**Hand-over after the visit to the rehabilitation research group**

The group studies assisted walking. It wants a lower limb exoskeleton with driven hips and knees that replays a stored gait, plus a stand to hang it in for trials with nobody inside. It builds the machines for its own experiments, two a year, and repairs them itself. A middle-priced rig will do: money matters, but weak joints would spoil the work.

**Wearer**
- Later it must swing the limp legs of a 75 kg person: thigh 7.5 kg, shank 3.5 kg, foot 1.1 kg a side. It never carries the body.
- Hip to knee 400 mm, knee to ankle 352 mm. Hips up to 390 mm wide, calf 110 mm, shoe 270 × 110 mm.

**Motion**
- Hip: 20° back to 40° forward, 45°/s. Knee: 0 to 70°, 60°/s.
- Ankle: set by hand, toes 20° down to 5° up.
- 100,000 strides with a wearer's legs.

**Size**
- Robot no wider than 820 mm without cables.
- Stand at most 1.3 m wide and 1.6 m high, able to pass an 800 mm door sideways. The feet clear the floor in every pose.
- Everything together under 45 kg.
- A mounting place behind the back, reaching 330 mm above the hip joints, for a later harness that pulls 100 N.

**Supply and safety**
- One earthed 230 V socket (CEE 7), 360 W of drive power.
- One stop button cuts all drives. A raised leg must not fall freely when power goes.
- Cords lie on the floor. A 100 N tug must not reach a mains terminal.
- Dry laboratory, 15 to 30 °C.

**Making**
The group has a university workshop with welding, lathes, mills, saws, a press brake, printers and an electronics bench. Local firms offer casting, moulding, laser and water cutting, gear cutting, powder printing, heat treatment, plating and circuit boards.

## Design

## What a limp leg asks of each joint

The hip is worst with the leg straight and fully forward, 42° from plumb, as the pelvis hangs tipped back by 2.4°. The wearer's leg asks (7.5 × 0.173 + 3.5 × 0.573 + 1.1 × 0.83) × 9.81 × sin 42° = 28 Nm. The robot's own leg adds about 19 Nm by estimate, so the hip needs 47 Nm.

The knee is worst with the shank level: (3.5 × 0.173 + 1.1 × 0.43) × 9.81 = 10.6 Nm, plus about 6.5 Nm of its own, so 17 Nm.

I rate the hip at 50 Nm (67 Nm briefly) and the knee at 27 Nm (36 Nm briefly).

## Fitting 88:1 beside a thigh

A NEMA 23 stepper holds 2 Nm and needs no encoder. On 36 V I expect about 1.0 Nm at 660 rpm. A ratio of 88:1 turns that into 45°/s and 1.0 × 88 × 0.76 = 67 Nm. Three quarters of it is the rating.

| Choice | Taken | Rejected, and why |
|---|---|---|
| Motor's place | Along the thigh, with a bevel pair to the joint | On the joint's axis: its end would lie 230 + 50 + 76.5 = 357 mm from the middle. That leaves 53 mm inside the 410 mm limit for a multi-stage gearhead |
| Ratio before the 5:1 bevel | 5.5:1 spur pair, with a 3.2:1 planetary stage inside the wheel | One spur pair of 17.6:1: 12 × 17.6 = 211 teeth at module 1.5, a wheel 317 mm across |
| Bevel teeth | 42CrMo4 | Nylon: 780 / (22 × 1.7 × 0.45) = 46 MPa at the root, about the material's strength |
| Stand | Low beam; the empty robot hangs on ropes | A frame for a standing wearer: its beam must clear the head, above 1.6 m |

The spur wheel is a cup, 101 mm across and 86 mm inside. It covers a 44-tooth ring and four planets, and carries the 20-tooth sun on its web. All four joints use this one drive. The knee is the hip turned half round, with its driver set to less current.

## Keeping the bevel teeth together

At 50 Nm the teeth carry 50 / 0.064 = 780 N and part with 280 N. The printed pieces around them will give, so most of the joint's shape serves this mesh.

- **Block.** Two half discs, 12 mm thick, hold a 6000 bearing each. The outer one sees 780 × 47 / 30 = 1,220 N against 1,960 N static.
- **Fork.** A cheek and a 12 mm tongue hold the pivot on both sides of the inner disc. The tongue runs in the block's 14 mm slot.
- **Thrust pad.** An 18 mm PTFE pad sits in the tongue right behind the mesh, 0.05 mm clear of the outer disc. It returns the parting force to the fork at about 1.2 MPa.
- **Shelf.** It carries motor and drive shaft, and is screwed to the fork at three points, one through a tenon. A 9 mm boss brings the near 6001 bearing up to the pinion: 828 × 39 / 21 = 1,540 N against 2,360 N. Without the boss the bearings would stand 12 mm apart and the near one would see 2,690 N.
- **Teeth.** They are full depth, crowned on the pinion and relieved toward the gear's heel. I expect the mesh to open by about half a millimetre at rated torque. A shim of 0.1 to 0.9 mm under the gear sets the backlash.

Hard stops in block and fork act 2° past the working range, but at 0° for the straight knee.

Open gears at 50 Nm can crush a finger, so both meshes of each joint have a guard. A printed cup, 2 mm thick, covers the spur pair down to the fork's socket. A hood covers the bevel mesh on top and at both sides, 2 mm clear of the gear's teeth. Its wall at the teeth's inner end stops 68 − 60 = 8 mm above the gear's face, so a fingertip can still reach the mesh there. Three M4 screws hold the cup to the shelf, and two the hood. The cup ends 360 mm from the robot's middle, inside the 370 mm of the cable tie's head.

## Bars, pelvis and foot

The legs are 38.1 × 9.5 mm flat bar. At 67 Nm a thigh bar sees 67,000 / 2,304 = 29 MPa. One hip twists the back of the waist band: 50,000 / (0.282 × 38.1 × 9.525²) = 51 MPa in shear, more at its tapped holes.

Two uprights, screwed to the band's inner face, step back 19 mm and carry a crosspiece for the harness.

Two hoops join the shank bar to a second upright, with 142 − 2 × 9.5 = 123 mm between the bars for the calf. The foot hangs on one M8 bolt a side. Slacken both nuts to set it between shoulders at 26° down and 10° up. A toe caught at the knee's peak puts 36 / 0.54 = 67 N on the toe and about 14 Nm on the ankle.

## Making two a year

Nothing earns a tool.

| Pieces | Material | Process and what it asks |
|---|---|---|
| Leg bars, drop bars, waist band | 6061-T6 | Sawn and drilled; band bent to 50 mm inside radius |
| Calf hoops | 6063-T6 | Bent to 38 mm inside radius, tapped |
| Back frame | 5052-H32 | Laser cut; uprights folded to 10 mm radius |
| Blocks, shelves, ring gears, gear guards, cord clamp | ABS | Filament printed; bearing seats bored afterwards |
| Forks, spur wheels | PA12 | Powder printed, as they flex or carry teeth; bores reamed |
| Bevel gears; pinions with shaft | 42CrMo4 | Milled on five axes; pinions nitrided and ground |
| Planets; motor pinions | Acetal; 6061-T6 | Turned and hobbed |
| Planet carriers | S355 | Laser cut, reamed |
| Spacers; thrust pads | Stainless 303; PTFE | Turned |
| Gear shims; wear discs; drum lid | PET; ABS; ABS | Laser cut |
| Feet; gantry | S235 | Laser-cut sheet; sawn channel and tube; welded, painted |
| Controller board | FR4 | Etched, hand-soldered |

Bought: motors, bearings, drivers, supply, stop button, plugs, ropes, fasteners, and an office bin that houses the electronics.

## Power, stopping and cords

The hips take up to 2.7 A each and the knees 1.8 A: 9 A × 36 V = 324 W. The button's two contacts lie either side of the main relay's coil, and either alone cuts the drives. When a driver dies, a relay closes its motor's windings on 6.8 Ω and the motor brakes.

Each leg cord runs from a keyed plug on the shelf, through a clip, to a gland in the drum's lid. The drum stands 760 mm behind the hips, clear of the feet: the toes reach 633 mm back at a height of 396 mm, and its lid lies at 285 mm. A ribbed clamp on the supply grips the mains cord and the 36 V feed.

## Assembly and service

1. Weld gantry, feet and pelvis; screw on the back frame.
2. Bolt two forks to each thigh bar.
3. Fit bearings, shim and gear to each block, slide it into its fork and push in the pivot screw.
4. Add the shelf with shaft, hood and motor. Check the backlash and change the shim if need be.
5. Add ring, planets and spur wheel, and screw the cup over them.
6. Bolt on calves and feet, then the legs to the pelvis. Hang the robot. Plug in and home each joint only with the bevel gears' covers and the supply's housing on.

A motor, a switch or a whole leg comes off without cutting a wire.

## Check against the brief

| Target | Verdict |
|---|---|
| Wearer's legs at 45 and 60°/s | To be tested: hip 50 Nm against 47, a slim margin on an estimated motor torque; knee 27 against 17. If the hips fall short, they need a stronger motor |
| Joint ranges | Met: stops at −22° and 42°, 0° and 72° |
| Ankle | Met: 26° down, 10° up |
| Leg lengths | Met: 400 and 352 mm |
| Hips, calf, shoe | Met: 435 mm between screw ends, 123 mm between bars and 111 mm beside the knee bolts' ends, tray 309 × 142 mm |
| 100,000 strides | To be tested: fork neck and bevel flanks have little fatigue margin. Work out both before release; if they fall short, the fork needs a stronger material and the gear nitriding |
| Robot's width | Met: 739 mm over the cable ties' heads |
| Stand | Met: 1,158 wide, 1,438 high over the rope pegs, 548 deep |
| Feet clear the floor | To be tested: 950 − 400 − 541 leaves 9 mm, which rope stretch may use up; then tie the ropes shorter |
| Under 45 kg | To be weighed: about 40 kg by volume and density without the bevel gears' covers and the supply's housing, above the first estimate of 33 kg |
| Harness mount | Met: 366 mm up against 330; about 90 MPa at the uprights' screws, against a yield of about 160 MPa |
| 230 V, 360 W | To be tested: 324 W at the supply's output, with the supply in its housing |
| Stop; no free fall | To be tested: a raised leg sinks slowly, and nothing holds it up |
| Cords on the floor | Missed: the left hip's hangs about 300 mm up on its way to the drum. It must be longer, and laid like the other legs' |
| 100 N tug | To be tested |
| 15 to 30 °C | To be tested: the hip motors may reach 60 °C on ABS; shelves that creep need a plastic that bears more heat |
| Middle price | Not costed; the steel bevel pairs are the dearest pieces |

Still open: straps, pads and a support for the wearer's body are to come, and nobody gets in before them. The pelvis can sway on its ropes. How far the gait swings it has to be worked out before the first run; if a leg can reach the stand, the pelvis needs a stay.

Two more needs are missed, and the model has neither piece:

- **Bevel gears' covers.** Outside its hood each bevel gear is bare. Its teeth pass 2 mm below the hood's rim and 3 mm below the motor, and with 780 N behind them they can cut a fingertip even with nobody in the robot. A fingertip can also reach the mesh through the 8 mm under the hood's inner end. Each joint needs a fixed cover over both before its first powered run. Its shape has to be worked out: the teeth sweep up to 274° round the pivot, the motor lies close above them, and a rope's end hangs beside the right hip. The stand's left post leaves 442 − 38 − 370 = 34 mm.
- **Supply.** It lies bare on the floor, where a spilt drink can get through its air slots to 230 V. It needs a screwed housing, vented where no spill can enter, before it is first plugged in. The air's way has to be worked out: it enters over the terminals and leaves by the fan in the lid, and the warm air must not come round again. The cooling then has to be tested at 324 W.

design.py (build123d, millimetres) builds the pieces and their assembly, and ends with product, the parts list, where each made piece names the folder of its shop programs. Its other words: bodies: what moves as one, the first standing still; joins: how the copies of a body hold; joints: a tree, each at 0 in the pose drawn; stops: copies that meet at the end of a range; couples: gears, screws, belts and cables; cables: drawn only; order: each copy with the way it comes from, and how far; show: about six seconds of the product at work; beside: lies by the product; yearly: how many are made in a year; spec: the ratings, loads, sizes and flows of such a product; drives: what moves each axis; tools: tool points with their payload. Part 1 of 4:

FILE: design.py
"""Lower limb rehabilitation exoskeleton: four stepper-driven joints on flat-bar legs, hung in its test gantry."""
import math
from functools import cache

from build123d import *


# Skeleton. Left and right are as seen from the front.
HIP_HEIGHT = 950
LEG_X = 230  # middle plane to the inner face of a thigh
THIGH = 400  # hip axis to knee axis
SHANK = 352  # knee axis to ankle bolt
PELVIS_LEAN = 2.4  # the waist band hangs tipped back
LEG_LEAN = 2.4  # the straight legs hang behind the plumb line
TOE_DOWN, TOE_UP = 26, 10  # the ankle is set by hand between two stops, and clamped
HIP_RANGE = (-20, 40)  # from the straight leg, forward is positive
KNEE_RANGE = (0, 70)
OVERRUN = 2  # the hard stops lie so far past these ranges, but for the straight knee's
HOME_AT = 10  # each joint passes its home switch here, twice in a stride
WEARER_THIGH, WEARER_SHANK, WEARER_FOOT = 7.5, 3.5, 1.1  # kg, of a person of 75 kg
WEARER_CENTRE = 173  # the centres of mass of their thigh and shank lie so far below hip and knee

# Flat bar
BAR_W, BAR_T = 38.1, 9.525
DROP_W = 31.75
STRAP_T = 6.35  # back frame
BAND_T = BAR_T  # the hips twist the waist band's back

# Holes, and the head diameters of ISO 10642 countersunk screws
CLEAR = {3: 3.4, 4: 4.5, 5: 5.5, 6: 6.6, 8: 9}
SUNK_HEAD = {3: 6.72, 4: 8.96, 5: 11.2, 6: 13.44, 8: 17.92}
INSERT_HOLE = {3: 4, 4: 5, 5: 6}  # as the stock heat-set inserts ask; their knurl melts into the wall and is left off
INSERT_HOLE_L = 12
RECESS = 0.5  # heads lie this far under the face where the next bar is tapped, for a whole diameter of thread
LEAD_IN = 0.5

# Pieces of a joint lie with Z along its axis, outward from the thigh's inner face, and the block's socket toward +Y.
CHEEK_T = 11
DISC_T = 12
INNER_DISC_Z, TONGUE_Z, OUTER_DISC_Z = 12, 25, 38
TONGUE_T = 12
BLOCK_FACE_Z = OUTER_DISC_Z + DISC_T
BLOCK_W, BLOCK_L = 64, 134
DISC_R = 77
DISC_END = 18  # degrees that the half discs run on past the leg's line
SLOT_FLOOR, SLOT_END_R = 38, 4
BLOCK_CHANNEL = 54  # axis to the floor of the bar's channel
BLOCK_BOLTS = (88, 119)
CHANNEL_PLAY = 0.3
SPARE_HOLE = 11  # the bars have a spare hole above each bolt
FORK_W, FORK_L = 64, 165
FORK_FLOOR = 80
TONGUE_ROOT_R = 4  # between tongue and floor, under the inner disc's rim
FORK_SOCKET_T = 24
FORK_CHANNEL = 92
FORK_BOLTS = (118, 149)
HEEL_W, HEEL_CHAMFER = 12, 2.8  # the knee's stop against overextension; its chamfer clears the tongue's root
FINGER_W, FINGER_R = 20, 46  # on the tongue's end: the hip's stop in extension
WEB_R, WEB_PLAY = 51, 1  # a web in the slot meets the finger, and in flexion the tongue's flank
RIB_W = 28  # ties the tongue to the socket, and keys the shelf
TENON_T, TENON_END, TENON_R, TENON_SCREW = 10, 57, 6, 49  # the rib runs on in a half lap behind the shelf, against the mesh's thrust
PAD_AT, PAD_D, PAD_HOLE, PAD_SEAT = 67, 18, 18.1, 3  # in the tongue, right behind the mesh: it backs the outer disc
PAD_PLAY = 0.05  # the pad is faced to so much under the measured gap
PAD_T = PAD_SEAT + OUTER_DISC_Z - TONGUE_Z - TONGUE_T - PAD_PLAY
WEAR_T = 0.5
BEARING_BORE, BEARING_D, BEARING_W = 10, 26, 8  # 6000-2Z, 1.96 kN static
BEARING_RING, BEARING_SHIELD = 15.1, 22.6  # over the inner ring and over the shield
SEAT_D = BEARING_D - 0.06  # bored for a press
BEARING_RELIEF, RELIEF_DEPTH = 22, 0.6  # a shoulder bears on the outer ring only
PIVOT_D, PIVOT_L, PIVOT_M, PIVOT_B = 10, 55, 8, 13  # shoulder screw ISO 7379: shoulder, its length, thread, its length
PIVOT_HEAD, PIVOT_K, PIVOT_NECK, PIVOT_NECK_L = 16, 7, 6.25, 2.8
PIVOT_HOLE = PIVOT_D + 0.03  # reamed, so that the screw goes in by hand
PIVOT_DRAW = 0.5  # the shoulder ends so far inside the cheek, and the nut, at 1 N m, clamps cheek, inner rings, spacers and tongue as one stack
PIVOT_SPACER_L = PIVOT_L + PIVOT_DRAW - BLOCK_FACE_Z
TONGUE_SPACER_L = TONGUE_Z - INNER_DISC_Z - BEARING_W  # from each inner ring to the tongue
TONGUE_SPACER_D, TONGUE_SPACER_RIM, TONGUE_SPACER_STEPS = 18, 20, (0.5, 1.5)  # its rim, between these heights, keeps it captive under the bearing
PIVOT_WAY, PIVOT_RELIEF = TONGUE_SPACER_D + 0.6, 2  # the discs guide the spacers, and have room for their rims
COLLAR_D = 14  # of all that bears on an inner ring of the pivot
SPACER_BORE = BEARING_BORE + 0.2
MAGNET_D, MAGNET_T, MAGNET_HOLE = 6, 3, 6.1  # in the outer disc's rim
GEAR_SCREWS = [(-21, 12), (-22, -20), (-22, -50), (-2, -42)]  # behind the fork's cheek
GEAR_SCREW_WAY, GEAR_SCREW_GRIP, SPRING_WASHER_T = 11.6, 6, 0.5  # spring washers follow the print as it creeps
GEAR_DOWELS = [(5, -63), (-35, -35), (-29, 41)]  # they centre the gear and take its torque
DOWEL_D, DOWEL_L, DOWEL_IN_GEAR = 8, 14, 6
DOWEL_SEAT, DOWEL_HOLE = (DOWEL_D - 0.02, 6.2), (DOWEL_D + 0.1, 8.2)  # diameter and depth, in the gear and in the block

# Gearing: spur 5.5:1, planetary 3.2:1, bevel 5:1. The pinions take the positive shift. Tooth forms: pressure angle, addendum and dedendum in modules.
SPUR_FORM, SPUR_SHIFT = (20, 1, 1.25), 0.4
BEVEL_FORM, BEVEL_SHIFT = (20, 1, 1.2), 0.4  # full depth, so that they stay in mesh as the shelf gives
BEVEL_CROWN = (0.12, 0, 0.12)  # the pinion's flanks fall away so far at toe, middle and heel
BEVEL_RELIEF = (0, 0.1, 0.55)  # and the gear's, since the fork's give under load throws the contact toward the heel
SPUR_BACKLASH, BEVEL_BACKLASH = 0.3, 0.4  # a mesh
BEVEL_M, BEVEL_PINION, BEVEL_GEAR, BEVEL_FACE = 2, 15, 75, 22
GEAR_GAPS = range(-6, 35)  # tooth gaps of the sector, counted from the pinion's place at the straight leg: whole teeth to 29 degrees back
GEAR_T, GEAR_HUB_R, GEAR_BORE = 9.5, 24, PIVOT_HEAD + 1
SHIM_T, SHIM_R = 0.5, 73  # under the gear; chosen from 0.1 to 0.9 in steps of 0.1, to give the mesh its backlash
GEAR_Z = BLOCK_FACE_Z + SHIM_T
GEAR_THREAD, GEAR_DRILLED = 6.2, 7.4  # M5 in its back, flat-bottomed
SPUR_M, SPUR_PINION, SPUR_WHEEL, SPUR_FACE = 1.5, 12, 66, 18
SPUR_CENTRES = SPUR_M * (SPUR_PINION + SPUR_WHEEL) / 2
PLANET_FORM, RING_FORM = (25, 1, 1.25), (25, 1.25, 0.9)  # of sun and planets, and of the ring's hollow
SUN_TEETH, PLANET_TEETH, PLANETS, PLANET_FACE = 20, 12, 4, 8  # inside the spur wheel, of the same module
RING_TEETH = SUN_TEETH + 2 * PLANET_TEETH
PLANET_CENTRES = SPUR_M * (SUN_TEETH + PLANET_TEETH) / 2
SHAFT_Z = 76  # the drive shaft runs along the thigh at this distance from its inner face

# The shelf and what it carries lie with Z along the drive shaft, away from the joint, and Y outward.
SHELF_AT, SHELF_T = 87, 20
SHELF_ARM, SHELF_WHEEL_SIDE, SHELF_MOTOR_SIDE, SHELF_OUTSIDE = 45, 53, 87, 56
SHELF_ROUND = 50
SHELF_SCREW_X = 23
LAP_FLOOR, LAP_INSERT_HOLE = SHELF_T - TENON_T, 7  # where the fork's tenon bears
BOSS_D, BOSS_H = 40, 9  # brings the near bearing up to the bevel pinion
SHAFT_D, SHAFT_BEARING_D = 12, 28  # 6001-2Z, as wide as the pivot's, 2.36 kN static
SHAFT_BEARING_RING, SHAFT_BEARING_SHIELD = 17.1, 24.8
SHAFT_SEAT_D, SHAFT_RELIEF = SHAFT_BEARING_D - 0.06, 24
SHAFT_COLLAR_D = 16  # of the pinion's collar and the spacer, which bear on their inner rings
SHAFT_SPACER_BORE, SPACER_WAY = SHAFT_D + 0.2, SHAFT_COLLAR_D + 0.6  # the shelf guides its spacer within 0.3 of the axis
SHAFT_SPACER_LEAD_IN = 0.2
PINION_BLEND = 1  # between the bevel pinion and its collar
SPACER_L = BOSS_H + SHELF_T - 2 * BEARING_W
SWITCH_L, SWITCH_W, SWITCH_H, SWITCH_FLANGE = 23, 14, 6, 3  # flat reed switch under the outer disc's rim
SWITCH_AT, SWITCH_SCREWS = (0, -28.5), [(-7, 3.5), (7, 3.5)]
TAPPING_PILOT, TAPPING_WAY = (2.3, 8), 3.2
LEG_SOCKET_AT = (-15, 37)  # behind the motor: the face at which the leads of motor and switch enter
SHELF_CLIP_AT = (28, LEG_SOCKET_AT[1])  # beyond the plug, on the cord's whole sheath
MOTOR_SEAT = 13
MOTOR_ANGLE = 4 * 360 / SPUR_WHEEL
MOTOR_AT = (-SPUR_CENTRES * math.cos(math.radians(MOTOR_ANGLE)), SPUR_CENTRES * math.sin(math.radians(MOTOR_ANGLE)))
TIE_W, TIE_T, TIE_AT = 7.6, 1.8, 11.5
SPUR_AT = SHELF_T + 1
JOURNAL_D = SHAFT_D + 0.005  # ground to k5
MOTOR_SHAFT_D, MOTOR_FLAT_AT = 8, 3.5  # the flat, from the axis
PINION_BORE = MOTOR_SHAFT_D + 0.03  # reamed to slide on the motor
CARRIER_SHIM_D, CARRIER_SHIM_T = 18, 0.5  # DIN 988, between the far bearing and the carrier
CARRIER_AT, CARRIER_T = SHELF_T + CARRIER_SHIM_T, 6.35
CARRIER_HUB, CARRIER_ARM, CARRIER_BORE = 26, 12, SHAFT_D + 0.03
CARRIER_PIN_AT = CARRIER_AT + CARRIER_T / 2
PLANET_PIN_D, PLANET_PIN_L = 5, 14  # dowels, pressed into the carrier
PLANET_PIN_HOLE, PLANET_BORE = PLANET_PIN_D - 0.02, PLANET_PIN_D + 0.1
SUN_AT, WHEEL_WEB, WHEEL_ROOM_D = 27.4, 3, 86  # the wheel is a cup over ring and planets, with the sun on its web
RING_D, RING_TOP, RING_RELIEF = 84.5, SUN_AT + PLANET_FACE, 0.6  # relieved over the fork's tenon
RING_SCREW_CIRCLE, RING_SCREW_TEETH = 76.5, 15  # three M3, each behind a tooth, so many teeth apart
RING_PEG_D, RING_PEG_L, RING_PEG_SEAT, RING_INSERT_HOLE = 7, 2, (7.2, 2.5), 13  # a peg round each centres the ring and takes its torque
BUSH_BORE, BUSH_D, BUSH_L, BUSH_END_PLAY = 8, 12, 8, 0.3  # sintered bronze, in the sun
BUSH_SEAT, STUB_D = BUSH_D - 0.08, BUSH_BORE - 0.04  # the wheel turns on the shaft's ground stub
STUB_AT, SHAFT_END = SUN_AT - BUSH_END_PLAY / 2, SUN_AT + BUSH_L + BUSH_END_PLAY / 2
END_WASHER_D, END_WASHER_T = 16, 1.2  # sunk in the wheel's face
SHAFT_THREAD, SHAFT_DRILLED = 6.2, 7.4  # M4 in its end, short of the cross hole
SET_SCREW_AT, SET_SCREW_D, SET_SCREW_L = 5, 3, 3  # along the motor pinion
SET_SCREWS = {90: MOTOR_FLAT_AT, 0: MOTOR_SHAFT_D / 2}  # angle: radius of the tip; one on the flat, one beside it
GUARD_T, GUARD_PLAY, GUARD_FOOT = 2, 1.5, 4  # a cup over the spur pair and a hood over the bevel mesh, screwed to the shelf
WHEEL_GUARD_SCREWS = [(-80, MOTOR_AT[1]), (-39, -60), (39, -60)]
PINION_GUARD_ROOM, PINION_GUARD_SEAT = (BOSS_D / 2 + 0.4, -36), (-10, 18, 27)  # half its width, and its end; its foot's start, length and width
PINION_GUARD_RIM = [(-7.8, -38), (-12.8, -BOSS_H)]  # (y, z), 2 above the bevel gear's teeth
PINION_GUARD_SCREWS = [(32, 12), (32, -5)]
NUTS = {3: (5.5, 2.4, 0), 4: (7, 3.2, 1.8), 6: (10, 5.2, 1.8), 8: (13, 6.8, 2.4)}  # across flats, height, nylon ring

# NEMA 23 stepper motor: the flange's face is z = 0, the shaft points to +z
MOTOR_S, MOTOR_L, MOTOR_HOLES = 57.15, 76.5, 47.14
MOTOR_PILOT, MOTOR_PILOT_H = 38.1, 1.6
PILOT_HOLE = MOTOR_PILOT + 0.2
MOTOR_SHAFT_L, MOTOR_FLAT_L = 20.6, 15
MOTOR_FLANGE, MOTOR_REAR, MOTOR_NOTCH = 5, 11, 14
MOTOR_BORE, MOTOR_YOKE, MOTOR_POLE = 34, 49, 6
MOTOR_STACK = (-60, -13)
MOTOR_BEARING_D, MOTOR_BEARING_W = 22, 7

# Pelvis
BAND_TOP = 184  # above the hip axis
BAND_DEPTH = 153  # hip axis to the inner face at the back
BAND_R = 50  # inside
BAND_X = LEG_X + INNER_DISC_Z  # outer face
DROP_END = 70
BACK_X, BACK_H, BACK_R = 48.5, 190, 15
BACK_STEP, BACK_STEP_AT, BACK_STEP_ANGLE, BACK_BEND_R = 19, 52, 35, 10
BACK_SCREW_X, BACK_SCREW_DOWN = 11, (7.5, 28)

# Shank and foot
SHANK_START, SHANK_END = 61, 377
HOOPS = (205, 309)  # knee axis to their middles
HOOP_W, HOOP_T, HOOP_DEPTH, HOOP_R = 142, 5, 78, 38  # inside sizes; the depth is from the bar's middle
HOOP_SCREWS = [(-10, 8), (10, -8)]
TOE, HEEL, ANKLE_H = 209, 68, 84
HEEL_ROUND_W, HEEL_ROUND = 100, 32
TRAY_T, TRAY_LIP, TRAY_BEND_R = 1.52, 10, 1.6
STAY_T, STAY_W, STAY_POST, STAY_EYE = 3.04, 16, 30, 15
STAY_HOLE = 8.1  # drilled, as the foot turns on its bolts when they are slack
STAY_LANDS = {TOE_DOWN: (22, 10), -TOE_UP: (-8, -17)}  # two shoulders meet the lower hoop's edge, so far behind the ankle

# Gantry: channel posts on rectangular tube
POST_X = (-442, 640)  # the webs' outer faces
BEAM_AT = 1385  # its underside, on the posts. The gantry holds the empty robot for trials; nobody stands in it.
POST_W, POST_FLANGE, POST_WALL = 76.2, 38.1, 3
TUBE_W, TUBE_H, TUBE_WALL, TUBE_R = 38.1, 76.2, 2, 4
GANTRY_FOOT_L = 510  # between the middles of its mitred ends
BEAM_L = POST_X[1] - POST_X[0]
GANTRY_Y = -8
ROPE_D = 5.8
PEG_D, PEG_L = 7.938, 15  # a peg on the beam keeps each rope from sliding inward
ROPE_TOPS = {"Right": 345, "Left": 310}  # where the ropes pass over the beam, from the middle

# Electrics
DRUM_AT = (-150, 760)
DRUM_D, DRUM_H, DRUM_WALL, DRUM_MOUTH = 245, 285, 2, 212
LID_D, LID_T, LID_HOLE = 222, 6, 36  # cut to lie in the drum's rim
GLAND_M, GLAND_PITCH, GLAND_AF, GLAND_H = 16, 1.5, 19, 25
GLANDS = {"left hip": (-20, 90), "left knee": (27, 91), "right hip": (91, -27), "right knee": (90, 20), "feed": (-91, 27), "stop": (-90, -20)}
CHANNELS = ("left hip", "left knee", "right hip", "right knee")  # drivers 1 to 4, and the board's fuses, relays and sockets in the same order
CORD, SIGNAL_CABLE, SWITCH_LEAD, MOTOR_SLEEVE, CORE = 7.2, 4, 2.4, 6, 1.6
DRIVER_L, DRIVER_W, DRIVER_H, DRIVER_FLANGE, DRIVER_STEP = 96, 56, 33, 3, 14
DRIVER_AT = (28, 49)  # four in a pinwheel round the lid's hole
DRIVER_HOLES = [(-44.5, -14), (44.5, -14)]
DRIVER_TERMINALS = {"signal": -24, "power": 24}  # six poles each; the second has the supply and both phases
BOARD_L, BOARD_W, BOARD_T, BOARD_R = 156, 130, 1.6, 3  # under the lid
BOARD_HOLES = [(i * 73, k * 60) for i in (-1, 1) for k in (-1, 1)]
CHANNEL_PITCH = 28
LEG_SOCKETS = [(-30 + CHANNEL_PITCH * k, 54) for k in range(4)]
DRIVER_SOCKETS = [(x, 7) for x, _ in LEG_SOCKETS]
SIGNAL_SOCKETS = [(-4 + 14 * k, -59) for k in range(4)]
FEED_SOCKET, STOP_SOCKET = (-55.5, 54), (-49, -58)
SUPPLY_AT, SUPPLY_TURN = (140, 594), -21
SUPPLY_L, SUPPLY_W, SUPPLY_H, SUPPLY_STEP, SUPPLY_PITCH = 215, 115, 50, 17, 9.5
SUPPLY_WALL, SUPPLY_WIRE_H = 1.2, 19
SUPPLY_TERMINALS = [SUPPLY_W / 2 - 3 - SUPPLY_PITCH * (k + 0.5) for k in range(9)]  # L, N, earth, three minus, three plus
SUPPLY_HOLES_APART, SUPPLY_THREAD = (150, 25), 5.5  # four M4 in its far side
SUPPLY_HOLES = [(i * SUPPLY_HOLES_APART[0] / 2, (SUPPLY_H + k * SUPPLY_HOLES_APART[1]) / 2) for i in (-1, 1) for k in (-1, 1)]
SUPPLY_FAN, SUPPLY_SCREW, SUPPLY_EYES, SUPPLY_SEAM = (-48, 15), (16, 10), [(100, 33), (100, 43)], 0.4
CLAMP_L, CLAMP_W, CLAMP_H, CLAMP_BEVEL = 36, 20, 13, 4  # one bar on two of those holes grips the mains cord and the feed
CLAMP_CORDS, CLAMP_GROOVE, CLAMP_RIB, CLAMP_RIBS = (-4.4, 4.4), 6.8, 0.8, (-5, 5)  # its ribs squeeze a cord to 6
CLAMP_GRIP, CLAMP_HEAD_ROOM = 8, 7.6
PLUG_AT = (-330, 990)
USB_AT, USB_CABLE = (480, 865), 3.5  # the lead to the operator's computer
USB_SOCKET, USB_ROOM = (46, -31.6, 6), 35  # the Nano's mouth, and the length kept free before it for a mini-B plug
STOP_HEIGHT, STOP_CLIPS = 1100, (950, 550, 150)  # the stop button and its cord lie inside the right post, toward the robot

# Standoff, bought
STANDOFF_M = 3  # thread, major diameter
STANDOFF_L = 50  # length
STANDOFF_AF = 5.5  # width across flats
STANDOFF_DEPTH = 8  # thread depth from each end; half of L where it runs right through

# Mains plug CEE 7/7, bought
PLUG_D = 39.5  # largest diameter
PLUG_NOSE = 36.8  # diameter of the part that enters the socket
PLUG_DEEP = 17.5  # how far it enters the socket's recess
PLUG_PIN = 4.8  # pin diameter
PLUG_PIN_L = 19  # pin length
PLUG_APART = 19  # pins, centre to centre
PLUG_EARTH_Y = 10  # hole for a French socket's earth pin, from the middle
PLUG_SLOT = 9  # width of the two channels for the socket's earth clips
PLUG_FLOOR = 15.2  # floor of those channels, from the middle; CEE 7/17 has them deep enough to take a French earth pin too
PLUG_STRIPS = 2  # earth contact strips
PLUG_BODY = 38  # length of the body behind its face
PLUG_GRIP = [22, 15]  # width and thickness at the cord's end
PLUG_SLEEVE = 24  # length of the bend relief
PLUG_RINGS = 5  # ribs of the bend relief
PLUG_SCREW = 0  # recess of the screw in the face, 0 if moulded
PLUG_CORD = CORD  # cord diameter (rewireable: the hole for it)
PLUG_SHOWN = 60  # length of cord drawn; make it longer to lay the cord

# Emergency stop station, bought
STOP_A = 68  # box, square
STOP_H = 53  # box height, without the button
STOP_BASE_H = 27  # height of the grey base
STOP_WALL = 2.5  # wall thickness
STOP_FIX_X = 40  # fixing holes apart, across
STOP_FIX_Y = 54  # fixing holes apart, top to bottom
STOP_FIX = 4.5  # fixing hole
STOP_ENTRY = 20.4  # cable entry hole, top and bottom
STOP_COLLAR = 29.5  # collar diameter
STOP_COLLAR_H = 11  # collar height
STOP_HEAD = 40  # mushroom head diameter
STOP_HEAD_H = 19  # head height
STOP_RISE = 39  # head's top above the lid
STOP_TRAVEL = 5  # travel to the latch
STOP_GUARD = 0  # guard ring height, 0 for none
STOP_HOLES = [(k * STOP_FIX_X / 2, k * STOP_FIX_Y / 2) for k in (-1, 1)]

# Pluggable terminal block, bought: a screwed-down socket with terminals of its own, and a keyed plug
LEG_POLES = [3.81 * (k - 2.5) for k in range(6)]  # phase A, home switch, phase B
LEG_SOCKET_W, LEG_SOCKET_L, LEG_SOCKET_H = 24.4, 18, 11
LEG_SOCKET_EARS, LEG_SOCKET_SCREWS = (36, 7, 3), [(-15, 3.5), (15, 3.5)]
LEG_PLUG_W, LEG_PLUG_L, LEG_PLUG_NOSE, LEG_PLUG_PLAY = 22.8, 9, 7, 0.1
LEG_WIRE_H = 4.7

# Nylon P-clip, bought: the grip of the legs' and the stop button's cords
CLIP_D = 7  # diameter of the cable or bundle that it holds
CLIP_W = 10  # width of the band
CLIP_T = 1.2  # thickness of the band
CLIP_BEND = 1  # inner radius of the upper leg's bend
CLIP_HOLE = 4.4  # screw hole
CLIP_HX = 11.5  # from the cable's axis to the screw
CLIP_END = 16.5  # from the cable's axis to the legs' end

# Slotted spring pin ISO 8752, bought
PIN_D = 4  # nominal diameter: that of the drilled hole
PIN_L = 24  # length
PIN_WALL = 0.8  # wall thickness
PIN_CHAMFER = 0.75  # length of the tapered ends
PIN_SLOT = 0.48  # slot width, fitted

LOW = (Align.CENTER, Align.CENTER, Align.MIN)
HIGH = (Align.CENTER, Align.CENTER, Align.MAX)
FLIP = Rot(0, 180, 0)


def polar(radius, degrees):
    return radius * math.cos(math.radians(degrees)), radius * math.sin(math.radians(degrees))


def other_hand(part):
    with BuildPart() as mirrored:
        add(part)
        mirror(about=Plane.YZ, mode=Mode.REPLACE)
    return mirrored.part


def rounded_outline(corners):
    """A face through corners (x, y, radius)."""
    with BuildSketch() as outline:
        Polygon(*[c[:2] for c in corners], align=None)
        for x, y, radius in corners:
            if radius:
                fillet(outline.vertices().sort_by_distance((x, y, 0))[0], radius)
    return outline.sketch


# ---------------------------------------------------------------- teeth

def flank(module, teeth, pressure, shift, backlash, start, end):
    """Points (radius, half the tooth's angle in degrees) up an involute flank."""
    pitch, alpha = module * teeth / 2, math.radians(pressure)
    base = pitch * math.cos(alpha)
    half = (module * (math.pi / 2 + 2 * shift * math.tan(alpha)) - backlash / 2) / (2 * pitch) + math.tan(alpha) - alpha
    radii = [max(base, start) + (end - max(base, start)) * (k / 4) ** 1.5 for k in range(5)]
    return [(r, math.degrees(half - math.tan(math.acos(base / r)) + math.acos(base / r))) for r in radii]


def spur_outline(teeth, shift, first, form=SPUR_FORM, backlash=SPUR_BACKLASH, blend=0.33):
    """A spur gear's face, with a tooth at the angle first."""
    pressure, addendum, dedendum = form
    root, tip = SPUR_M * (teeth / 2 + shift - dedendum), SPUR_M * (teeth / 2 + shift + addendum)
    side, step = flank(SPUR_M, teeth, pressure, shift, backlash, root, tip), 360 / teeth
    with BuildSketch() as outline:
        with BuildLine():
            for a in (first + k * step for k in range(teeth)):
                for way in (-1, 1):
                    ThreePointArc(*[polar(r, a + way * half) for r, half in (side[0], side[3], side[4])])
                    if side[0][0] > root:
                        Line(polar(root, a + way * side[0][1]), polar(side[0][0], a + way * side[0][1]))
                Line(polar(tip, a - side[-1][1]), polar(tip, a + side[-1][1]))
                Line(polar(root, a + side[0][1]), polar(root, a + step - side[0][1]))
        make_face()
        fillet([v for v in outline.vertices() if math.hypot(v.X, v.Y) < root + 0.01], blend * SPUR_M)
    return outline.sketch


def bevel_point(teeth, mate, height, scale=1.0):
    """(radius, distance from the apex along the axis) of a point on the back cone, height above the pitch cone."""
    cone = math.atan2(teeth, mate)
    return scale * (BEVEL_M * teeth / 2 + height * math.cos(cone)), scale * (BEVEL_M * mate / 2 - height * math.sin(cone))


BEVEL_TOE = 1 - BEVEL_FACE / (BEVEL_M * math.hypot(BEVEL_PINION, BEVEL_GEAR) / 2)  # the teeth's small end, to scale


def bevel_gap(teeth, mate, shift, way, reliefs):
    """One tooth gap of a straight bevel gear, on +X. The apex is the origin, and the gear lies toward way * Z."""
    cosine = math.cos(math.atan2(teeth, mate))
    virtual = teeth / cosine
    pitch = BEVEL_M * virtual / 2
    pressure, addendum, dedendum = BEVEL_FORM
    root, tip, blend = pitch + BEVEL_M * (shift - dedendum), pitch + BEVEL_M * (shift + addendum + 0.15), 0.18 * BEVEL_M
    side = [(r, 180 / virtual - half) for r, half in flank(BEVEL_M, virtual, pressure, shift, BEVEL_BACKLASH, root + blend, tip)]
    side = [(root, 0.3 * side[0][1]), (root + 0.3 * blend, 0.72 * side[0][1]), *side, (tip + BEVEL_M / 2, side[-1][1])]  # rounded at the root
    sections = []
    for scale, relief in zip((BEVEL_TOE - 0.03, (BEVEL_TOE + 1) / 2, 1.03), reliefs):
        points = []
        for r, angle in [(r, -a) for r, a in side] + side[::-1]:
            radius, along = bevel_point(teeth, mate, r - pitch, scale)
            points.append((*polar(radius, angle / cosine + math.copysign(math.degrees(relief / radius), angle)), way * along))
        sections.append(points)
    flat = [Plane(p[0], z_dir=(math.sqrt(1 - cosine ** 2), 0, way * cosine)) for p in sections]
    rims = [[Vector(q) * (plane.origin.dot(plane.z_dir) / Vector(q).dot(plane.z_dir)) for q in p] for p, plane in zip(sections, flat)]
    return Solid.make_loft([Wire.make_polygon(rim) for rim in rims])


# ---------------------------------------------------------------- joint

def disc_outline():
    """The block seen along the axis: a shank as wide as its socket, and a half disc on the side that the joint bends to."""
    edge = BLOCK_W / 2
    top, end = (-edge, math.sqrt(DISC_R ** 2 - edge ** 2)), polar(DISC_R, DISC_END - 90)
    with BuildSketch() as outline:
        with BuildLine():
            Polyline(end, (edge, -edge), (edge, BLOCK_L), (-edge, BLOCK_L), top)
            ThreePointArc(top, (-DISC_R, 0), end)
        make_face()
    return outline.sketch


def on_tongue(x, radius, end, flexion):
    """Where the tongue's line x cuts a circle about the pivot, toward its end (1) or its root (-1), with the joint so far bent."""
    return polar(radius, math.degrees(math.atan2(end * math.sqrt(radius ** 2 - x ** 2), x)) - flexion)


def slot_outline(back, front):
    """The room of the fork's tongue, which meets the web with its finger at the angle back and with its flank at front."""
    edge, head, recess = BLOCK_W / 2, FORK_W / 2 + WEB_PLAY, FINGER_R + WEB_PLAY
    floor, shoulder = (math.sqrt(recess ** 2 - SLOT_FLOOR ** 2), SLOT_FLOOR), (-edge, math.sqrt(WEB_R ** 2 - edge ** 2))
    finger = [on_tongue(-FINGER_W / 2, radius, 1, back) for radius in (recess, head)]
    side = [on_tongue(-FORK_W / 2, radius, -1, front) for radius in (head, WEB_R)]
    with BuildSketch() as outline:
        with BuildLine():
            Polyline(shoulder, (-edge, BLOCK_L), (-BLOCK_L, BLOCK_L), (-BLOCK_L, -BLOCK_L), (BLOCK_W, -BLOCK_L), (BLOCK_W, SLOT_FLOOR), floor)
            RadiusArc(floor, finger[0], -recess)
            Line(*finger)
            RadiusArc(finger[1], side[0], -head)
            Line(*side)
            RadiusArc(side[1], shoulder, WEB_R)
        make_face()
        fillet(outline.vertices().sort_by_distance((*side[1], 0))[0], 1)
    return outline.sketch


def bearing_seat(seat_d, relief_d, relief):
    """The room for a ball bearing under z = 0: lead-in, seat, and a relief beside the inner ring."""
    r, depth = seat_d / 2, BEARING_W
    with BuildPart() as seat:
        with BuildSketch(Plane.XZ):
            Polygon((0, 0), (0, -depth - relief), (relief_d / 2, -depth - relief), (relief_d / 2, -depth),
                    (r, -depth), (r, -LEAD_IN), (r + LEAD_IN, 0), align=None)
        revolve(axis=Axis.Z)
    return seat.part


MAGNET = Rot(0, 0, -90 - HOME_AT) * Location((DISC_R, 0, OUTER_DISC_Z + DISC_T / 2), (0, 90, 0))  # its hole's mouth


@cache
def block(bar_width, limits, heel):
    """The double half disc that carries the bevel gear, with a channel for its bar and the joint's hard stops."""
    outline, slot, seat = disc_outline(), slot_outline(limits[0] - OVERRUN, limits[1] + OVERRUN), bearing_seat(SEAT_D, BEARING_RELIEF, PIVOT_RELIEF)
    with BuildPart() as part:
        with BuildSketch(Plane.XY.offset(INNER_DISC_Z)):
            add(outline)
        extrude(amount=BLOCK_FACE_Z - INNER_DISC_Z)
        with BuildSketch(Plane.XY.offset(INNER_DISC_Z + DISC_T)):
            add(slot)
        extrude(amount=OUTER_DISC_Z - INNER_DISC_Z - DISC_T, mode=Mode.SUBTRACT)
        with BuildSketch(Plane.YZ.offset(BLOCK_W / 2)):  # the slot's rounded end
            with Locations((SLOT_FLOOR, TONGUE_Z + TONGUE_T / 2)):
                RectangleRounded(2 * SLOT_END_R + 1, OUTER_DISC_Z - INNER_DISC_Z - DISC_T, SLOT_END_R)
        extrude(amount=-BLOCK_W / 4, mode=Mode.SUBTRACT)
        if heel:  # the heel lands on the fork's floor at the straight knee
            with BuildSketch(Plane.XY.offset(INNER_DISC_Z)):
                Polygon((0, 1 - DISC_R), (BLOCK_W / 2 - HEEL_W, -FORK_FLOOR), (BLOCK_W / 2, -FORK_FLOOR), (BLOCK_W / 2, -BLOCK_W / 2), align=None)
            extrude(amount=DISC_T)
            with BuildSketch(Plane.YZ):
                with Locations((-FORK_FLOOR, INNER_DISC_Z + DISC_T)):
                    RegularPolygon(HEEL_CHAMFER, 4)
            extrude(amount=BLOCK_W / 2, mode=Mode.SUBTRACT)
        chamfer(part.edges().group_by(Axis.Y)[-1], 1)
        with Locations((0, (BLOCK_CHANNEL + BLOCK_L + 1) / 2, INNER_DISC_Z)):
            Box(bar_width + CHANNEL_PLAY, BLOCK_L + 1 - BLOCK_CHANNEL, BAR_T, align=LOW, mode=Mode.SUBTRACT)
        with Locations(*[(0, y, BLOCK_FACE_Z) for y in BLOCK_BOLTS]):
            CounterSinkHole(CLEAR[6] / 2, SUNK_HEAD[6] / 2, counter_sink_angle=90)
        Cylinder(PIVOT_WAY / 2, BLOCK_FACE_Z, align=LOW, mode=Mode.SUBTRACT)
        with Locations(Pos(0, 0, BLOCK_FACE_Z), Pos(0, 0, INNER_DISC_Z) * FLIP):
            add(seat, mode=Mode.SUBTRACT)
        with Locations(MAGNET):
            Hole(MAGNET_HOLE / 2, MAGNET_T)
        with Locations(*GEAR_SCREWS):
            Cylinder(GEAR_SCREW_WAY / 2, BLOCK_FACE_Z - GEAR_SCREW_GRIP, align=LOW, mode=Mode.SUBTRACT)
        with Locations(*[(x, y, BLOCK_FACE_Z) for x, y in GEAR_SCREWS]):
            Hole(CLEAR[5] / 2, GEAR_SCREW_GRIP)
        with Locations(*[(x, y, BLOCK_FACE_Z) for x, y in GEAR_DOWELS]):
            Hole(DOWEL_HOLE[0] / 2, DOWEL_HOLE[1])
    return part.part


def make_right_hip_block():
    return block(DROP_W, HIP_RANGE, False)


def make_left_hip_block():
    return other_hand(block(DROP_W, HIP_RANGE, False))


def make_right_knee_block():
    return block(BAR_W, KNEE_RANGE, True)


def make_left_knee_block():
    return other_hand(block(BAR_W, KNEE_RANGE, True))


def make_wear_disc():
    """Lines the hip's slot where the fork's tongue passes the inner disc."""
    outline = disc_outline()
    with BuildPart() as disc:
        with BuildSketch():
            add(outline)
            Circle(WEB_R + WEB_PLAY, mode=Mode.SUBTRACT)
            with Locations((-BLOCK_W / 2 - CHANNEL_PLAY, -BLOCK_W / 2)):
                Rectangle(BLOCK_L, 2 * BLOCK_L, align=(Align.MIN, Align.MIN), mode=Mode.SUBTRACT)
            with Locations(*GEAR_SCREWS):
                Circle(GEAR_SCREW_WAY / 2 + 0.5, mode=Mode.SUBTRACT)
        extrude(amount=WEAR_T)
    return disc.part


GEAR_ARC = [-90 - 360 / BEVEL_GEAR * gap for gap in (GEAR_GAPS[0] - 1, GEAR_GAPS[-1] + 1)]


def make_gear_shim():
    """Sets the depth of the bevel mesh, and shuts the outer bearing in."""
    with BuildPart() as shim:
        with BuildSketch():
            with BuildLine():
                first, last = polar(SHIM_R, DISC_END - 90), polar(SHIM_R, GEAR_ARC[1])
                Polyline(first, (0, 0), last)
                ThreePointArc(last, (-SHIM_R, 0), first)
            make_face()
            Circle(GEAR_HUB_R)
            Circle(GEAR_BORE / 2, mode=Mode.SUBTRACT)
            with Locations(*GEAR_SCREWS):
                Circle(CLEAR[5] / 2, mode=Mode.SUBTRACT)
            with Locations(*GEAR_DOWELS):
                Circle(CLEAR[DOWEL_D] / 2, mode=Mode.SUBTRACT)
        extrude(amount=SHIM_T)
    return shim.part


@cache
def make_right_bevel_gear():
    """Half a 75-tooth bevel gear with a hub round the pivot."""
    def at(height, scale=1.0):
        radius, along = bevel_point(BEVEL_GEAR, BEVEL_PINION, BEVEL_M * (height - BEVEL_SHIFT), scale)
        return radius, SHAFT_Z - along
    step, face, gap = 360 / BEVEL_GEAR, GEAR_Z + GEAR_T, bevel_gap(BEVEL_GEAR, BEVEL_PINION, -BEVEL_SHIFT, -1, BEVEL_RELIEF)
    first, last = GEAR_ARC
    _, addendum, dedendum = BEVEL_FORM
    rim, toe = at(-dedendum), at(-dedendum, BEVEL_TOE)
    with BuildPart() as gear:
        with BuildSketch(Plane.XZ.rotated((0, 0, last))):
            Polygon((0, GEAR_Z), (rim[0], GEAR_Z), rim, at(addendum), at(addendum, BEVEL_TOE), toe, (toe[0] - toe[1] + face, face), (0, face), align=None)
        revolve(axis=Axis.Z, revolution_arc=first - last)
        with Locations((0, 0, GEAR_Z)):
            Cylinder(GEAR_HUB_R, GEAR_T, align=LOW)
        with Locations(*[Location((0, 0, SHAFT_Z), (0, 0, -90 - step * k)) for k in range(GEAR_GAPS[0] - 1, GEAR_GAPS[-1] + 2)]):
            add(gap, mode=Mode.SUBTRACT)
        Cylinder(GEAR_BORE / 2, SHAFT_Z, align=LOW, mode=Mode.SUBTRACT)
        with Locations(*[(x, y, GEAR_Z) for x, y in GEAR_SCREWS]):
            Cylinder(2.5, GEAR_THREAD, align=LOW, mode=Mode.SUBTRACT)  # M5
            Cylinder(2.1, GEAR_DRILLED, align=LOW, mode=Mode.SUBTRACT)
        with Locations(*[(x, y, GEAR_Z) for x, y in GEAR_DOWELS]):
            Hole(DOWEL_SEAT[0] / 2, DOWEL_SEAT[1])
    return gear.part


def make_left_bevel_gear():
    return other_hand(make_right_bevel_gear())


FORK_INSERTS = [(x, -SHELF_AT, TONGUE_Z + TONGUE_T / 2) for x in (-SHELF_SCREW_X, SHELF_SCREW_X)]


def make_fork():
    """Cheek and tongue on a socket for the thigh bar; the shelf seats on the step between them, astride a rib and under its tenon."""
    with BuildPart() as fork:
        with BuildSketch():
            Circle(FORK_W / 2)
            Rectangle(FORK_W, SHELF_AT, align=(Align.CENTER, Align.MAX))
        extrude(amount=TONGUE_Z + TONGUE_T)
        Box(FORK_W, FORK_L, FORK_SOCKET_T, align=(Align.CENTER, Align.MAX, Align.MIN))
        with Locations((0, -FORK_FLOOR, CHEEK_T)):
            Box(FORK_W, FORK_L, TONGUE_Z - CHEEK_T, align=(Align.CENTER, Align.MIN, Align.MIN), mode=Mode.SUBTRACT)
        fillet(fork.edges().sort_by_distance((0, -FORK_FLOOR, TONGUE_Z))[0], TONGUE_ROOT_R)
        chamfer(fork.edges().group_by(Axis.Y)[0], 1)
        chamfer([e for e in fork.edges().filter_by(GeomType.CIRCLE) if e.center().Z > 1 and e.radius > FORK_W / 4], 0.8)
        with Locations((0, -SHELF_AT, FORK_SOCKET_T)):
            Box(RIB_W, SHELF_T, TONGUE_Z + TONGUE_T - FORK_SOCKET_T, align=(Align.CENTER, Align.MAX, Align.MIN))
        with BuildSketch(Plane.XZ.offset(SHELF_AT + LAP_FLOOR)):
            with Locations((0, TENON_END)):
                RectangleRounded(RIB_W, TENON_END - FORK_SOCKET_T, TENON_R, align=(Align.CENTER, Align.MAX))
        extrude(amount=TENON_T)
        with Locations(Location((0, -SHELF_AT - SHELF_T, TENON_SCREW), (90, 0, 0))):
            CounterSinkHole(CLEAR[5] / 2, SUNK_HEAD[5] / 2, TENON_T, 90)
        with BuildSketch(Plane.XY.offset(TONGUE_Z)):
            Rectangle(FINGER_W, FINGER_R, align=(Align.CENTER, Align.MIN))
            Circle(FINGER_R, mode=Mode.INTERSECT)
        extrude(amount=TONGUE_T)
        chamfer([e for e in fork.edges().filter_by(GeomType.CIRCLE) if abs(e.radius - FINGER_R) < 0.01], 1)  # leads in between the spacers
        with Locations((0, -PAD_AT, TONGUE_Z + TONGUE_T)):
            Hole(PAD_HOLE / 2, PAD_SEAT)
            Cone(PAD_HOLE / 2, PAD_HOLE / 2 + LEAD_IN, LEAD_IN, align=HIGH, mode=Mode.SUBTRACT)
        with Locations((0, 0, CHEEK_T)):  # the inner bearing seats on this boss
            Cone(COLLAR_D / 2 + INNER_DISC_Z - CHEEK_T, COLLAR_D / 2, INNER_DISC_Z - CHEEK_T, align=LOW)
        with Locations((0, -FORK_CHANNEL)):
            Box(BAR_W + CHANNEL_PLAY, FORK_L, BAR_T, align=(Align.CENTER, Align.MAX, Align.MIN), mode=Mode.SUBTRACT)
        with Locations(*[(0, -y, FORK_SOCKET_T) for y in FORK_BOLTS]):
            CounterSinkHole(CLEAR[6] / 2, SUNK_HEAD[6] / 2, counter_sink_angle=90)
        with Locations((0, 0, TONGUE_Z + TONGUE_T)):
            CounterSinkHole(PIVOT_HOLE / 2, PIVOT_HOLE / 2 + LEAD_IN, counter_sink_angle=90)
        with Locations(*[Location(at, (90, 0, 0)) for at in FORK_INSERTS]):
            Hole(INSERT_HOLE[5] / 2, INSERT_HOLE_L)
    return fork.part


def make_thrust_pad():
    """Takes the teeth's separating force straight back into the fork."""
    return rod(PAD_D, PAD_T, LEAD_IN)


SHELF_INSIDE = -SHAFT_Z
SHELF_CORNERS = [(SHELF_ARM, SHELF_INSIDE, 6), (SHELF_ARM, -38, 30), (SHELF_WHEEL_SIDE, -14, 40), (SHELF_WHEEL_SIDE, SHELF_OUTSIDE, SHELF_ROUND),
                 (-SHELF_MOTOR_SIDE, SHELF_OUTSIDE, 4), (-SHELF_MOTOR_SIDE, -22, 22), (-SHELF_ARM, -44, 16), (-SHELF_ARM, SHELF_INSIDE, 6)]
SHELF_SCREWS = [(x, z - SHAFT_Z) for x, _, z in FORK_INSERTS]
MOTOR_SCREWS = [(MOTOR_AT[0] + i * MOTOR_HOLES / 2, MOTOR_AT[1] + k * MOTOR_HOLES / 2) for i in (-1, 1) for k in (-1, 1)]
LAP_W, LAP_END, LAP_R = RIB_W + CHANNEL_PLAY, TENON_END + CHANNEL_PLAY - SHAFT_Z, TENON_R + CHANNEL_PLAY / 2
LAP_SCREW = (0, TENON_SCREW - SHAFT_Z)
SHELF_CLIP_SCREW = (SHELF_CLIP_AT[0], SHELF_CLIP_AT[1] - CLIP_HX)
SWITCH_HOLES = [(SWITCH_AT[0] + x, SWITCH_AT[1] + y) for x, y in SWITCH_SCREWS]
LEG_SOCKET_HOLES = [(LEG_SOCKET_AT[0] + along, LEG_SOCKET_AT[1] + across) for across, along in LEG_SOCKET_SCREWS]
RING_SCREWS = [polar(RING_SCREW_CIRCLE / 2, 90 + k * RING_SCREW_TEETH * 360 / RING_TEETH) for k in (-1, 0, 1)]
PLANET_PLACES = [Rot(0, 0, (k + 0.5) * 360 / PLANETS) * Pos(PLANET_CENTRES, 0) for k in range(PLANETS)]

@cache
def make_right_shelf():
    outline, seat = rounded_outline(SHELF_CORNERS), bearing_seat(SHAFT_SEAT_D, SHAFT_RELIEF, RELIEF_DEPTH)
    with BuildPart() as shelf:
        with BuildSketch():
            add(outline)
        extrude(amount=SHELF_T)
        chamfer(shelf.edges().group_by(Axis.Z)[0], 1)
        Cylinder(BOSS_D / 2, BOSS_H, align=HIGH)
        with Locations((0, SHELF_INSIDE)):  # the notch that takes the fork and its rib
            Box(FORK_W + CHANNEL_PLAY, 2 * FORK_SOCKET_T, SHELF_T, align=LOW, mode=Mode.SUBTRACT)
            Box(LAP_W, 2 * (TONGUE_Z + TONGUE_T + CHANNEL_PLAY), SHELF_T, align=LOW, mode=Mode.SUBTRACT)
        with BuildSketch(Plane.XY.offset(LAP_FLOOR)):  # the half lap for its tenon
            with Locations((0, LAP_END)):
                RectangleRounded(LAP_W, TENON_END, LAP_R, align=(Align.CENTER, Align.MAX))
        extrude(amount=TENON_T, mode=Mode.SUBTRACT)
        with Locations((*LAP_SCREW, LAP_FLOOR)):
            Hole(INSERT_HOLE[5] / 2, LAP_INSERT_HOLE)
        with BuildSketch():  # the motor's pocket, open to the corner
            with Locations((MOTOR_AT[0] + MOTOR_S / 2 + 1, MOTOR_AT[1] - MOTOR_S / 2 - 1)):
                RectangleRounded(2 * MOTOR_S, 2 * MOTOR_S, 3, align=(Align.MAX, Align.MIN))
        extrude(amount=MOTOR_SEAT, mode=Mode.SUBTRACT)
        with Locations(Pos(*MOTOR_AT, MOTOR_SEAT) * FLIP):  # NEMA 23 pilot
            CounterSinkHole(PILOT_HOLE / 2, PILOT_HOLE / 2 + LEAD_IN, counter_sink_angle=90)
        with Locations(*MOTOR_SCREWS):  # the pilot locates the motor; its M4 screws float in the flange's holes
            Hole(INSERT_HOLE[4] / 2)
        with Locations(*[Pos(*at) * FLIP for at in (SHELF_CLIP_SCREW, *PINION_GUARD_SCREWS)], *[Pos(*at, SHELF_T) for at in WHEEL_GUARD_SCREWS]):
            Hole(INSERT_HOLE[4] / 2, INSERT_HOLE_L)
        with Locations(*[Pos(*at) * FLIP for at in SWITCH_HOLES + LEG_SOCKET_HOLES]):
            Hole(TAPPING_PILOT[0] / 2, TAPPING_PILOT[1])
        with Locations(*[(x, y, SHELF_T) for x, y in RING_SCREWS]):
            CounterBoreHole(INSERT_HOLE[3] / 2, RING_PEG_SEAT[0] / 2, RING_PEG_SEAT[1], RING_INSERT_HOLE)
        Hole(SPACER_WAY / 2)
        with Locations(Pos(0, 0, SHELF_T), Pos(0, 0, -BOSS_H) * FLIP):
            add(seat, mode=Mode.SUBTRACT)
        with Locations(*[(x, y, SHELF_T) for x, y in SHELF_SCREWS]):
            CounterSinkHole(CLEAR[5] / 2, SUNK_HEAD[5] / 2, counter_sink_angle=90)
    return shelf.part


def make_left_shelf():
    return other_hand(make_right_shelf())


@cache
def make_right_wheel_guard():
    """A cup over the spur wheel and the motor's pinion; the fork's socket closes its inner side."""
    rooms = [((0, 0), SPUR_M * (SPUR_WHEEL / 2 - SPUR_SHIFT + SPUR_FORM[1]) + GUARD_PLAY),
             (MOTOR_AT, SPUR_M * (SPUR_PINION / 2 + SPUR_SHIFT + SPUR_FORM[1]) + GUARD_PLAY)]
    depth = SPUR_AT + SPUR_FACE + GUARD_PLAY - SHELF_T
    with BuildPart() as guard:
        with BuildSketch(Plane.XY.offset(SHELF_T)):
            for at, radius in rooms:
                with Locations(at):
                    Circle(radius + GUARD_T)
        extrude(amount=depth + GUARD_T)
        with Locations((0, FORK_SOCKET_T - SHAFT_Z + 1, 0)):  # clear of the fork
            Box(FORK_L, FORK_L, FORK_L, align=(Align.CENTER, Align.MAX, Align.MIN), mode=Mode.SUBTRACT)
        with Locations(*[(way * (FORK_W / 2 + 1 + SHELF_ARM) / 2, -48, SHELF_T) for way in (-1, 1)]):  # feet beside the fork
            Box(SHELF_ARM - FORK_W / 2 - 1, 36, GUARD_FOOT, align=LOW)
        with Locations((-73, MOTOR_AT[1], SHELF_T)):  # and behind the motor
            Box(26, 12, GUARD_FOOT, align=LOW)
        with BuildSketch(Plane.XY.offset(SHELF_T)):
            for at, radius in rooms:
                with Locations(at):
                    Circle(radius)
        extrude(amount=depth, mode=Mode.SUBTRACT)
        with Locations(*[(x, y, SHELF_T) for x, y in WHEEL_GUARD_SCREWS]):
            Hole(CLEAR[4] / 2)
    return guard.part


def make_left_wheel_guard():
    return other_hand(make_right_wheel_guard())


@cache
def make_right_pinion_guard():
    """A hood over the bevel mesh, open only toward the gear and the shelf's boss."""
    (room, end), (start, length, width) = PINION_GUARD_ROOM, PINION_GUARD_SEAT
    with BuildPart() as guard:
        with BuildSketch(Plane.YZ):
            Polygon((room + GUARD_T, -BOSS_H), (room + GUARD_T, end - GUARD_T), *PINION_GUARD_RIM, align=None)
        extrude(amount=room + GUARD_T, both=True)
        with Locations((room, start)):
            Box(GUARD_T, width, 2 * BOSS_H, align=(Align.MIN, Align.MIN, Align.MAX))
            Box(length, width, GUARD_FOOT, align=(Align.MIN, Align.MIN, Align.MAX))
        Box(2 * room, 2 * room, -end, align=HIGH, mode=Mode.SUBTRACT)
        with Locations(*PINION_GUARD_SCREWS):
            Hole(CLEAR[4] / 2)
    return guard.part


def make_left_pinion_guard():
    return other_hand(make_right_pinion_guard())


@cache
def make_right_shelf_tie():
    """A cable tie drawn round shelf, fork and thigh bar."""
    taut = [(SHELF_ARM, SHELF_INSIDE, 6), (SHELF_WHEEL_SIDE, -14, 40), *SHELF_CORNERS[3:6], (-SHELF_ARM - 0.6, SHELF_INSIDE, 6)]
    outline, shelf = rounded_outline(taut), rounded_outline(SHELF_CORNERS)
    with BuildPart() as tie:
        with BuildSketch(Plane.XY.offset(TIE_AT)):
            add(outline)
            offset(amount=TIE_T)
            add(outline, mode=Mode.SUBTRACT)
            add(shelf, mode=Mode.SUBTRACT)
        extrude(amount=TIE_W)
        with BuildSketch(Plane.XY.offset(TIE_AT - 2)):  # its head
            with Locations((8 - SHELF_MOTOR_SIDE, SHELF_OUTSIDE + 0.5)):
                RectangleRounded(11, 7, 2, align=(Align.CENTER, Align.MIN))
        extrude(amount=TIE_W + 4)
    return tie.part


def make_left_shelf_tie():
    return other_hand(make_right_shelf_tie())


def pinion_point(height, scale=1.0):
    """(radius, z) on the bevel pinion's back cone, so many modules above the middle of its teeth."""
    radius, along = bevel_point(BEVEL_PINION, BEVEL_GEAR, BEVEL_M * (height + BEVEL_SHIFT), scale)
    return radius, along - SHELF_AT


PINION_TOE, PINION_TIP, PINION_HEEL = pinion_point(BEVEL_FORM[1], BEVEL_TOE), pinion_point(BEVEL_FORM[1]), pinion_point(-BEVEL_FORM[2] - 0.35)


def make_bevel_pinion():
    """Cut on its drive shaft: a collar, a journal for two bearings and the carrier, and a stub for the spur wheel."""
    gap, collar, journal, stub = bevel_gap(BEVEL_PINION, BEVEL_GEAR, BEVEL_SHIFT, 1, BEVEL_CROWN), SHAFT_COLLAR_D / 2, JOURNAL_D / 2, STUB_D / 2
    with BuildPart() as pinion:
        with BuildSketch(Plane.XZ) as section:
            Polygon((0, PINION_TOE[1]), PINION_TOE, PINION_TIP, PINION_HEEL, (collar, PINION_HEEL[1]), (collar, -BOSS_H), (journal, -BOSS_H), (journal, STUB_AT - LEAD_IN),
                    (journal - LEAD_IN, STUB_AT), (stub, STUB_AT), (stub, SHAFT_END - LEAD_IN), (stub - LEAD_IN, SHAFT_END), (0, SHAFT_END), align=None)
            fillet(section.vertices().sort_by_distance((collar, PINION_HEEL[1], 0))[0], PINION_BLEND)
        revolve(axis=Axis.Z)
        with Locations(*[Location((0, 0, -SHELF_AT), (0, 0, 90 + 360 * k / BEVEL_PINION)) for k in range(BEVEL_PINION)]):
            add(gap, mode=Mode.SUBTRACT)
        with Locations((0, 0, CARRIER_PIN_AT)):
            Cylinder(PIN_D / 2, PIN_L, rotation=(0, 90, 0), mode=Mode.SUBTRACT)
        with Locations((0, 0, SHAFT_END)):
            Hole(2, SHAFT_THREAD)
            Hole(1.65, SHAFT_DRILLED)
        with Locations((0, 0, SHAFT_END - SHAFT_DRILLED)):
            Cone(0, 1.65, 1, align=HIGH, mode=Mode.SUBTRACT)
    return pinion.part


def make_planet_carrier():
    """A cross with a pin in each arm, pinned to the drive shaft."""
    with BuildPart() as carrier:
        with BuildSketch(Plane.XY.offset(CARRIER_AT)) as cross:
            Circle(CARRIER_HUB / 2)
            with PolarLocations(PLANET_CENTRES / 2, PLANETS, 180 / PLANETS):
                SlotCenterToCenter(PLANET_CENTRES, CARRIER_ARM)
            fillet([v for v in cross.vertices() if abs(math.hypot(v.X, v.Y) - CARRIER_HUB / 2) < 0.01 and abs(v.Y) > 0.01], 1)
            Circle(CARRIER_BORE / 2, mode=Mode.SUBTRACT)
            with Locations(*PLANET_PLACES):
                Circle(PLANET_PIN_HOLE / 2, mode=Mode.SUBTRACT)
        extrude(amount=CARRIER_T)
        with Locations((0, 0, CARRIER_PIN_AT)):
            Cylinder(PIN_D / 2, 2 * CARRIER_HUB, rotation=(0, 90, 0), mode=Mode.SUBTRACT)
    return carrier.part


def make_planet_gear():
    outline = spur_outline(PLANET_TEETH, 0, 0, PLANET_FORM, blend=0.4)
    with BuildPart() as planet:
        with BuildSketch():
            add(outline)
        extrude(amount=PLANET_FACE)
        with Locations(FLIP):
            CounterSinkHole(PLANET_BORE / 2, PLANET_BORE / 2 + LEAD_IN, counter_sink_angle=90)
    return planet.part


def make_ring_gear():
    """Stands on the shelf, inside the spur wheel."""
    hollow = spur_outline(RING_TEETH, 0, 180 / RING_TEETH, RING_FORM, -SPUR_BACKLASH, 0.15)
    with BuildPart() as gear:
        with BuildSketch(Plane.XY.offset(SHELF_T)):
            Circle(RING_D / 2)
            add(hollow, mode=Mode.SUBTRACT)
        extrude(amount=RING_TOP - SHELF_T)
        with Locations((0, 0, SHELF_T)):
            Box(LAP_W + 2 * RING_RELIEF, RING_D, RING_RELIEF, align=(Align.CENTER, Align.MAX, Align.MIN), mode=Mode.SUBTRACT)
        with Locations(*[(x, y, SHELF_T) for x, y in RING_SCREWS]):
            Cylinder(RING_PEG_D / 2, RING_PEG_L, align=HIGH)
        chamfer(gear.edges().group_by(Axis.Z)[0], LEAD_IN)
        with Locations(*[(x, y, RING_TOP) for x, y in RING_SCREWS]):
            CounterSinkHole(CLEAR[3] / 2, SUNK_HEAD[3] / 2, counter_sink_angle=90)
    return gear.part


def make_spur_wheel():
    """Wheel and sun in one, open toward the shelf."""
    outline, sun, face = spur_outline(SPUR_WHEEL, -SPUR_SHIFT, 180 / SPUR_WHEEL), spur_outline(SUN_TEETH, 0, 0, PLANET_FORM, blend=0.3), SPUR_AT + SPUR_FACE
    with BuildPart() as wheel:
        with BuildSketch(Plane.XY.offset(SPUR_AT)):
            add(outline)
        extrude(amount=SPUR_FACE)
        with Locations((0, 0, SPUR_AT)):
            Cylinder(WHEEL_ROOM_D / 2, SPUR_FACE - WHEEL_WEB, align=LOW, mode=Mode.SUBTRACT)
        with BuildSketch(Plane.XY.offset(SUN_AT)):
            add(sun)
        extrude(amount=face - SUN_AT)
        with Locations(Pos(0, 0, SUN_AT) * FLIP):
            CounterSinkHole(BUSH_SEAT / 2, BUSH_SEAT / 2 + LEAD_IN, counter_sink_angle=90)
        with Locations((0, 0, face)):
            Hole(END_WASHER_D / 2 + 0.5, face - SUN_AT - BUSH_L)
    return wheel.part


def set_screw_way(angle):
    return Location((0, 0, SET_SCREW_AT), (0, 0, angle)) * Rot(0, 90, 0)


def make_motor_pinion():
    """Metal, as the motor's shallow flat would crush a printed bore; both set screws lie under tooth gaps."""
    outline = spur_outline(SPUR_PINION, SPUR_SHIFT, 180 / SPUR_PINION)
    with BuildPart() as pinion:
        with BuildSketch():
            add(outline)
        extrude(amount=SPUR_FACE)
        with Locations(FLIP):
            CounterSinkHole(PINION_BORE / 2, PINION_BORE / 2 + LEAD_IN, counter_sink_angle=90)
        with Locations(*[set_screw_way(angle) for angle in SET_SCREWS]):
            Cylinder(SET_SCREW_D / 2, SPUR_FACE, align=LOW, mode=Mode.SUBTRACT)
    return pinion.part


def bush(length, d=COLLAR_D, bore=SPACER_BORE, lead_in=LEAD_IN):
    with BuildPart() as part:
        Cylinder(d / 2, length, align=LOW)
        chamfer(part.edges().filter_by(GeomType.CIRCLE), 0.3)
        with Locations((0, 0, length)):
            CounterSinkHole(bore / 2, bore / 2 + lead_in, counter_sink_angle=90)
    return part.part


def make_spacer():
    """Between the inner rings on the drive shaft."""
    return bush(SPACER_L, SHAFT_COLLAR_D, SHAFT_SPACER_BORE, SHAFT_SPACER_LEAD_IN)


def make_pivot_spacer():
    """Under the pivot screw's head, in the gear's hub."""
    return bush(PIVOT_SPACER_L)


def make_tongue_spacer():
    """Its nose, z = 0, bears on an inner ring, and its broad end on the tongue."""
    (nose, back), bore, r, rim, end = TONGUE_SPACER_STEPS, SPACER_BORE / 2, TONGUE_SPACER_D / 2, TONGUE_SPACER_RIM / 2, TONGUE_SPACER_L
    with BuildPart() as spacer:
        with BuildSketch(Plane.XZ):
            Polygon((bore + LEAD_IN, 0), (COLLAR_D / 2, 0), (COLLAR_D / 2 + nose, nose), (rim, nose), (rim, back), (r, back), (r, end - LEAD_IN), (r - LEAD_IN, end),
                    (bore + LEAD_IN, end), (bore, end - LEAD_IN), (bore, LEAD_IN), align=None)
        revolve(axis=Axis.Z)
    return spacer.part


# ---------------------------------------------------------------- bars: length along Y, thickness along Z

def bar(width, top, bottom, holes):
    """Flat bar with holes (x, y, screw size, mouth of a countersink in the face z = 0)."""
    with BuildPart() as part:
        with Locations((0, (top + bottom) / 2)):
            Box(width, top - bottom, BAR_T, align=LOW)
        for x, y, size, mouth in holes:
            with Locations(Pos(x, y) * FLIP):
                if mouth:
                    CounterSinkHole(CLEAR[size] / 2, mouth / 2, counter_sink_angle=90)
                else:
                    Hole(CLEAR[size] / 2)
    return part.part


def bolt_holes(places):
    return [(0, y + spare, 6, 0) for y in places for spare in (0, SPARE_HOLE)]


CALF_HOLES = [(x, y - hoop, 5, SUNK_HEAD[5] + 2 * RECESS) for hoop in HOOPS for x, y in HOOP_SCREWS] + [(0, -SHANK, 8, SUNK_HEAD[8])]
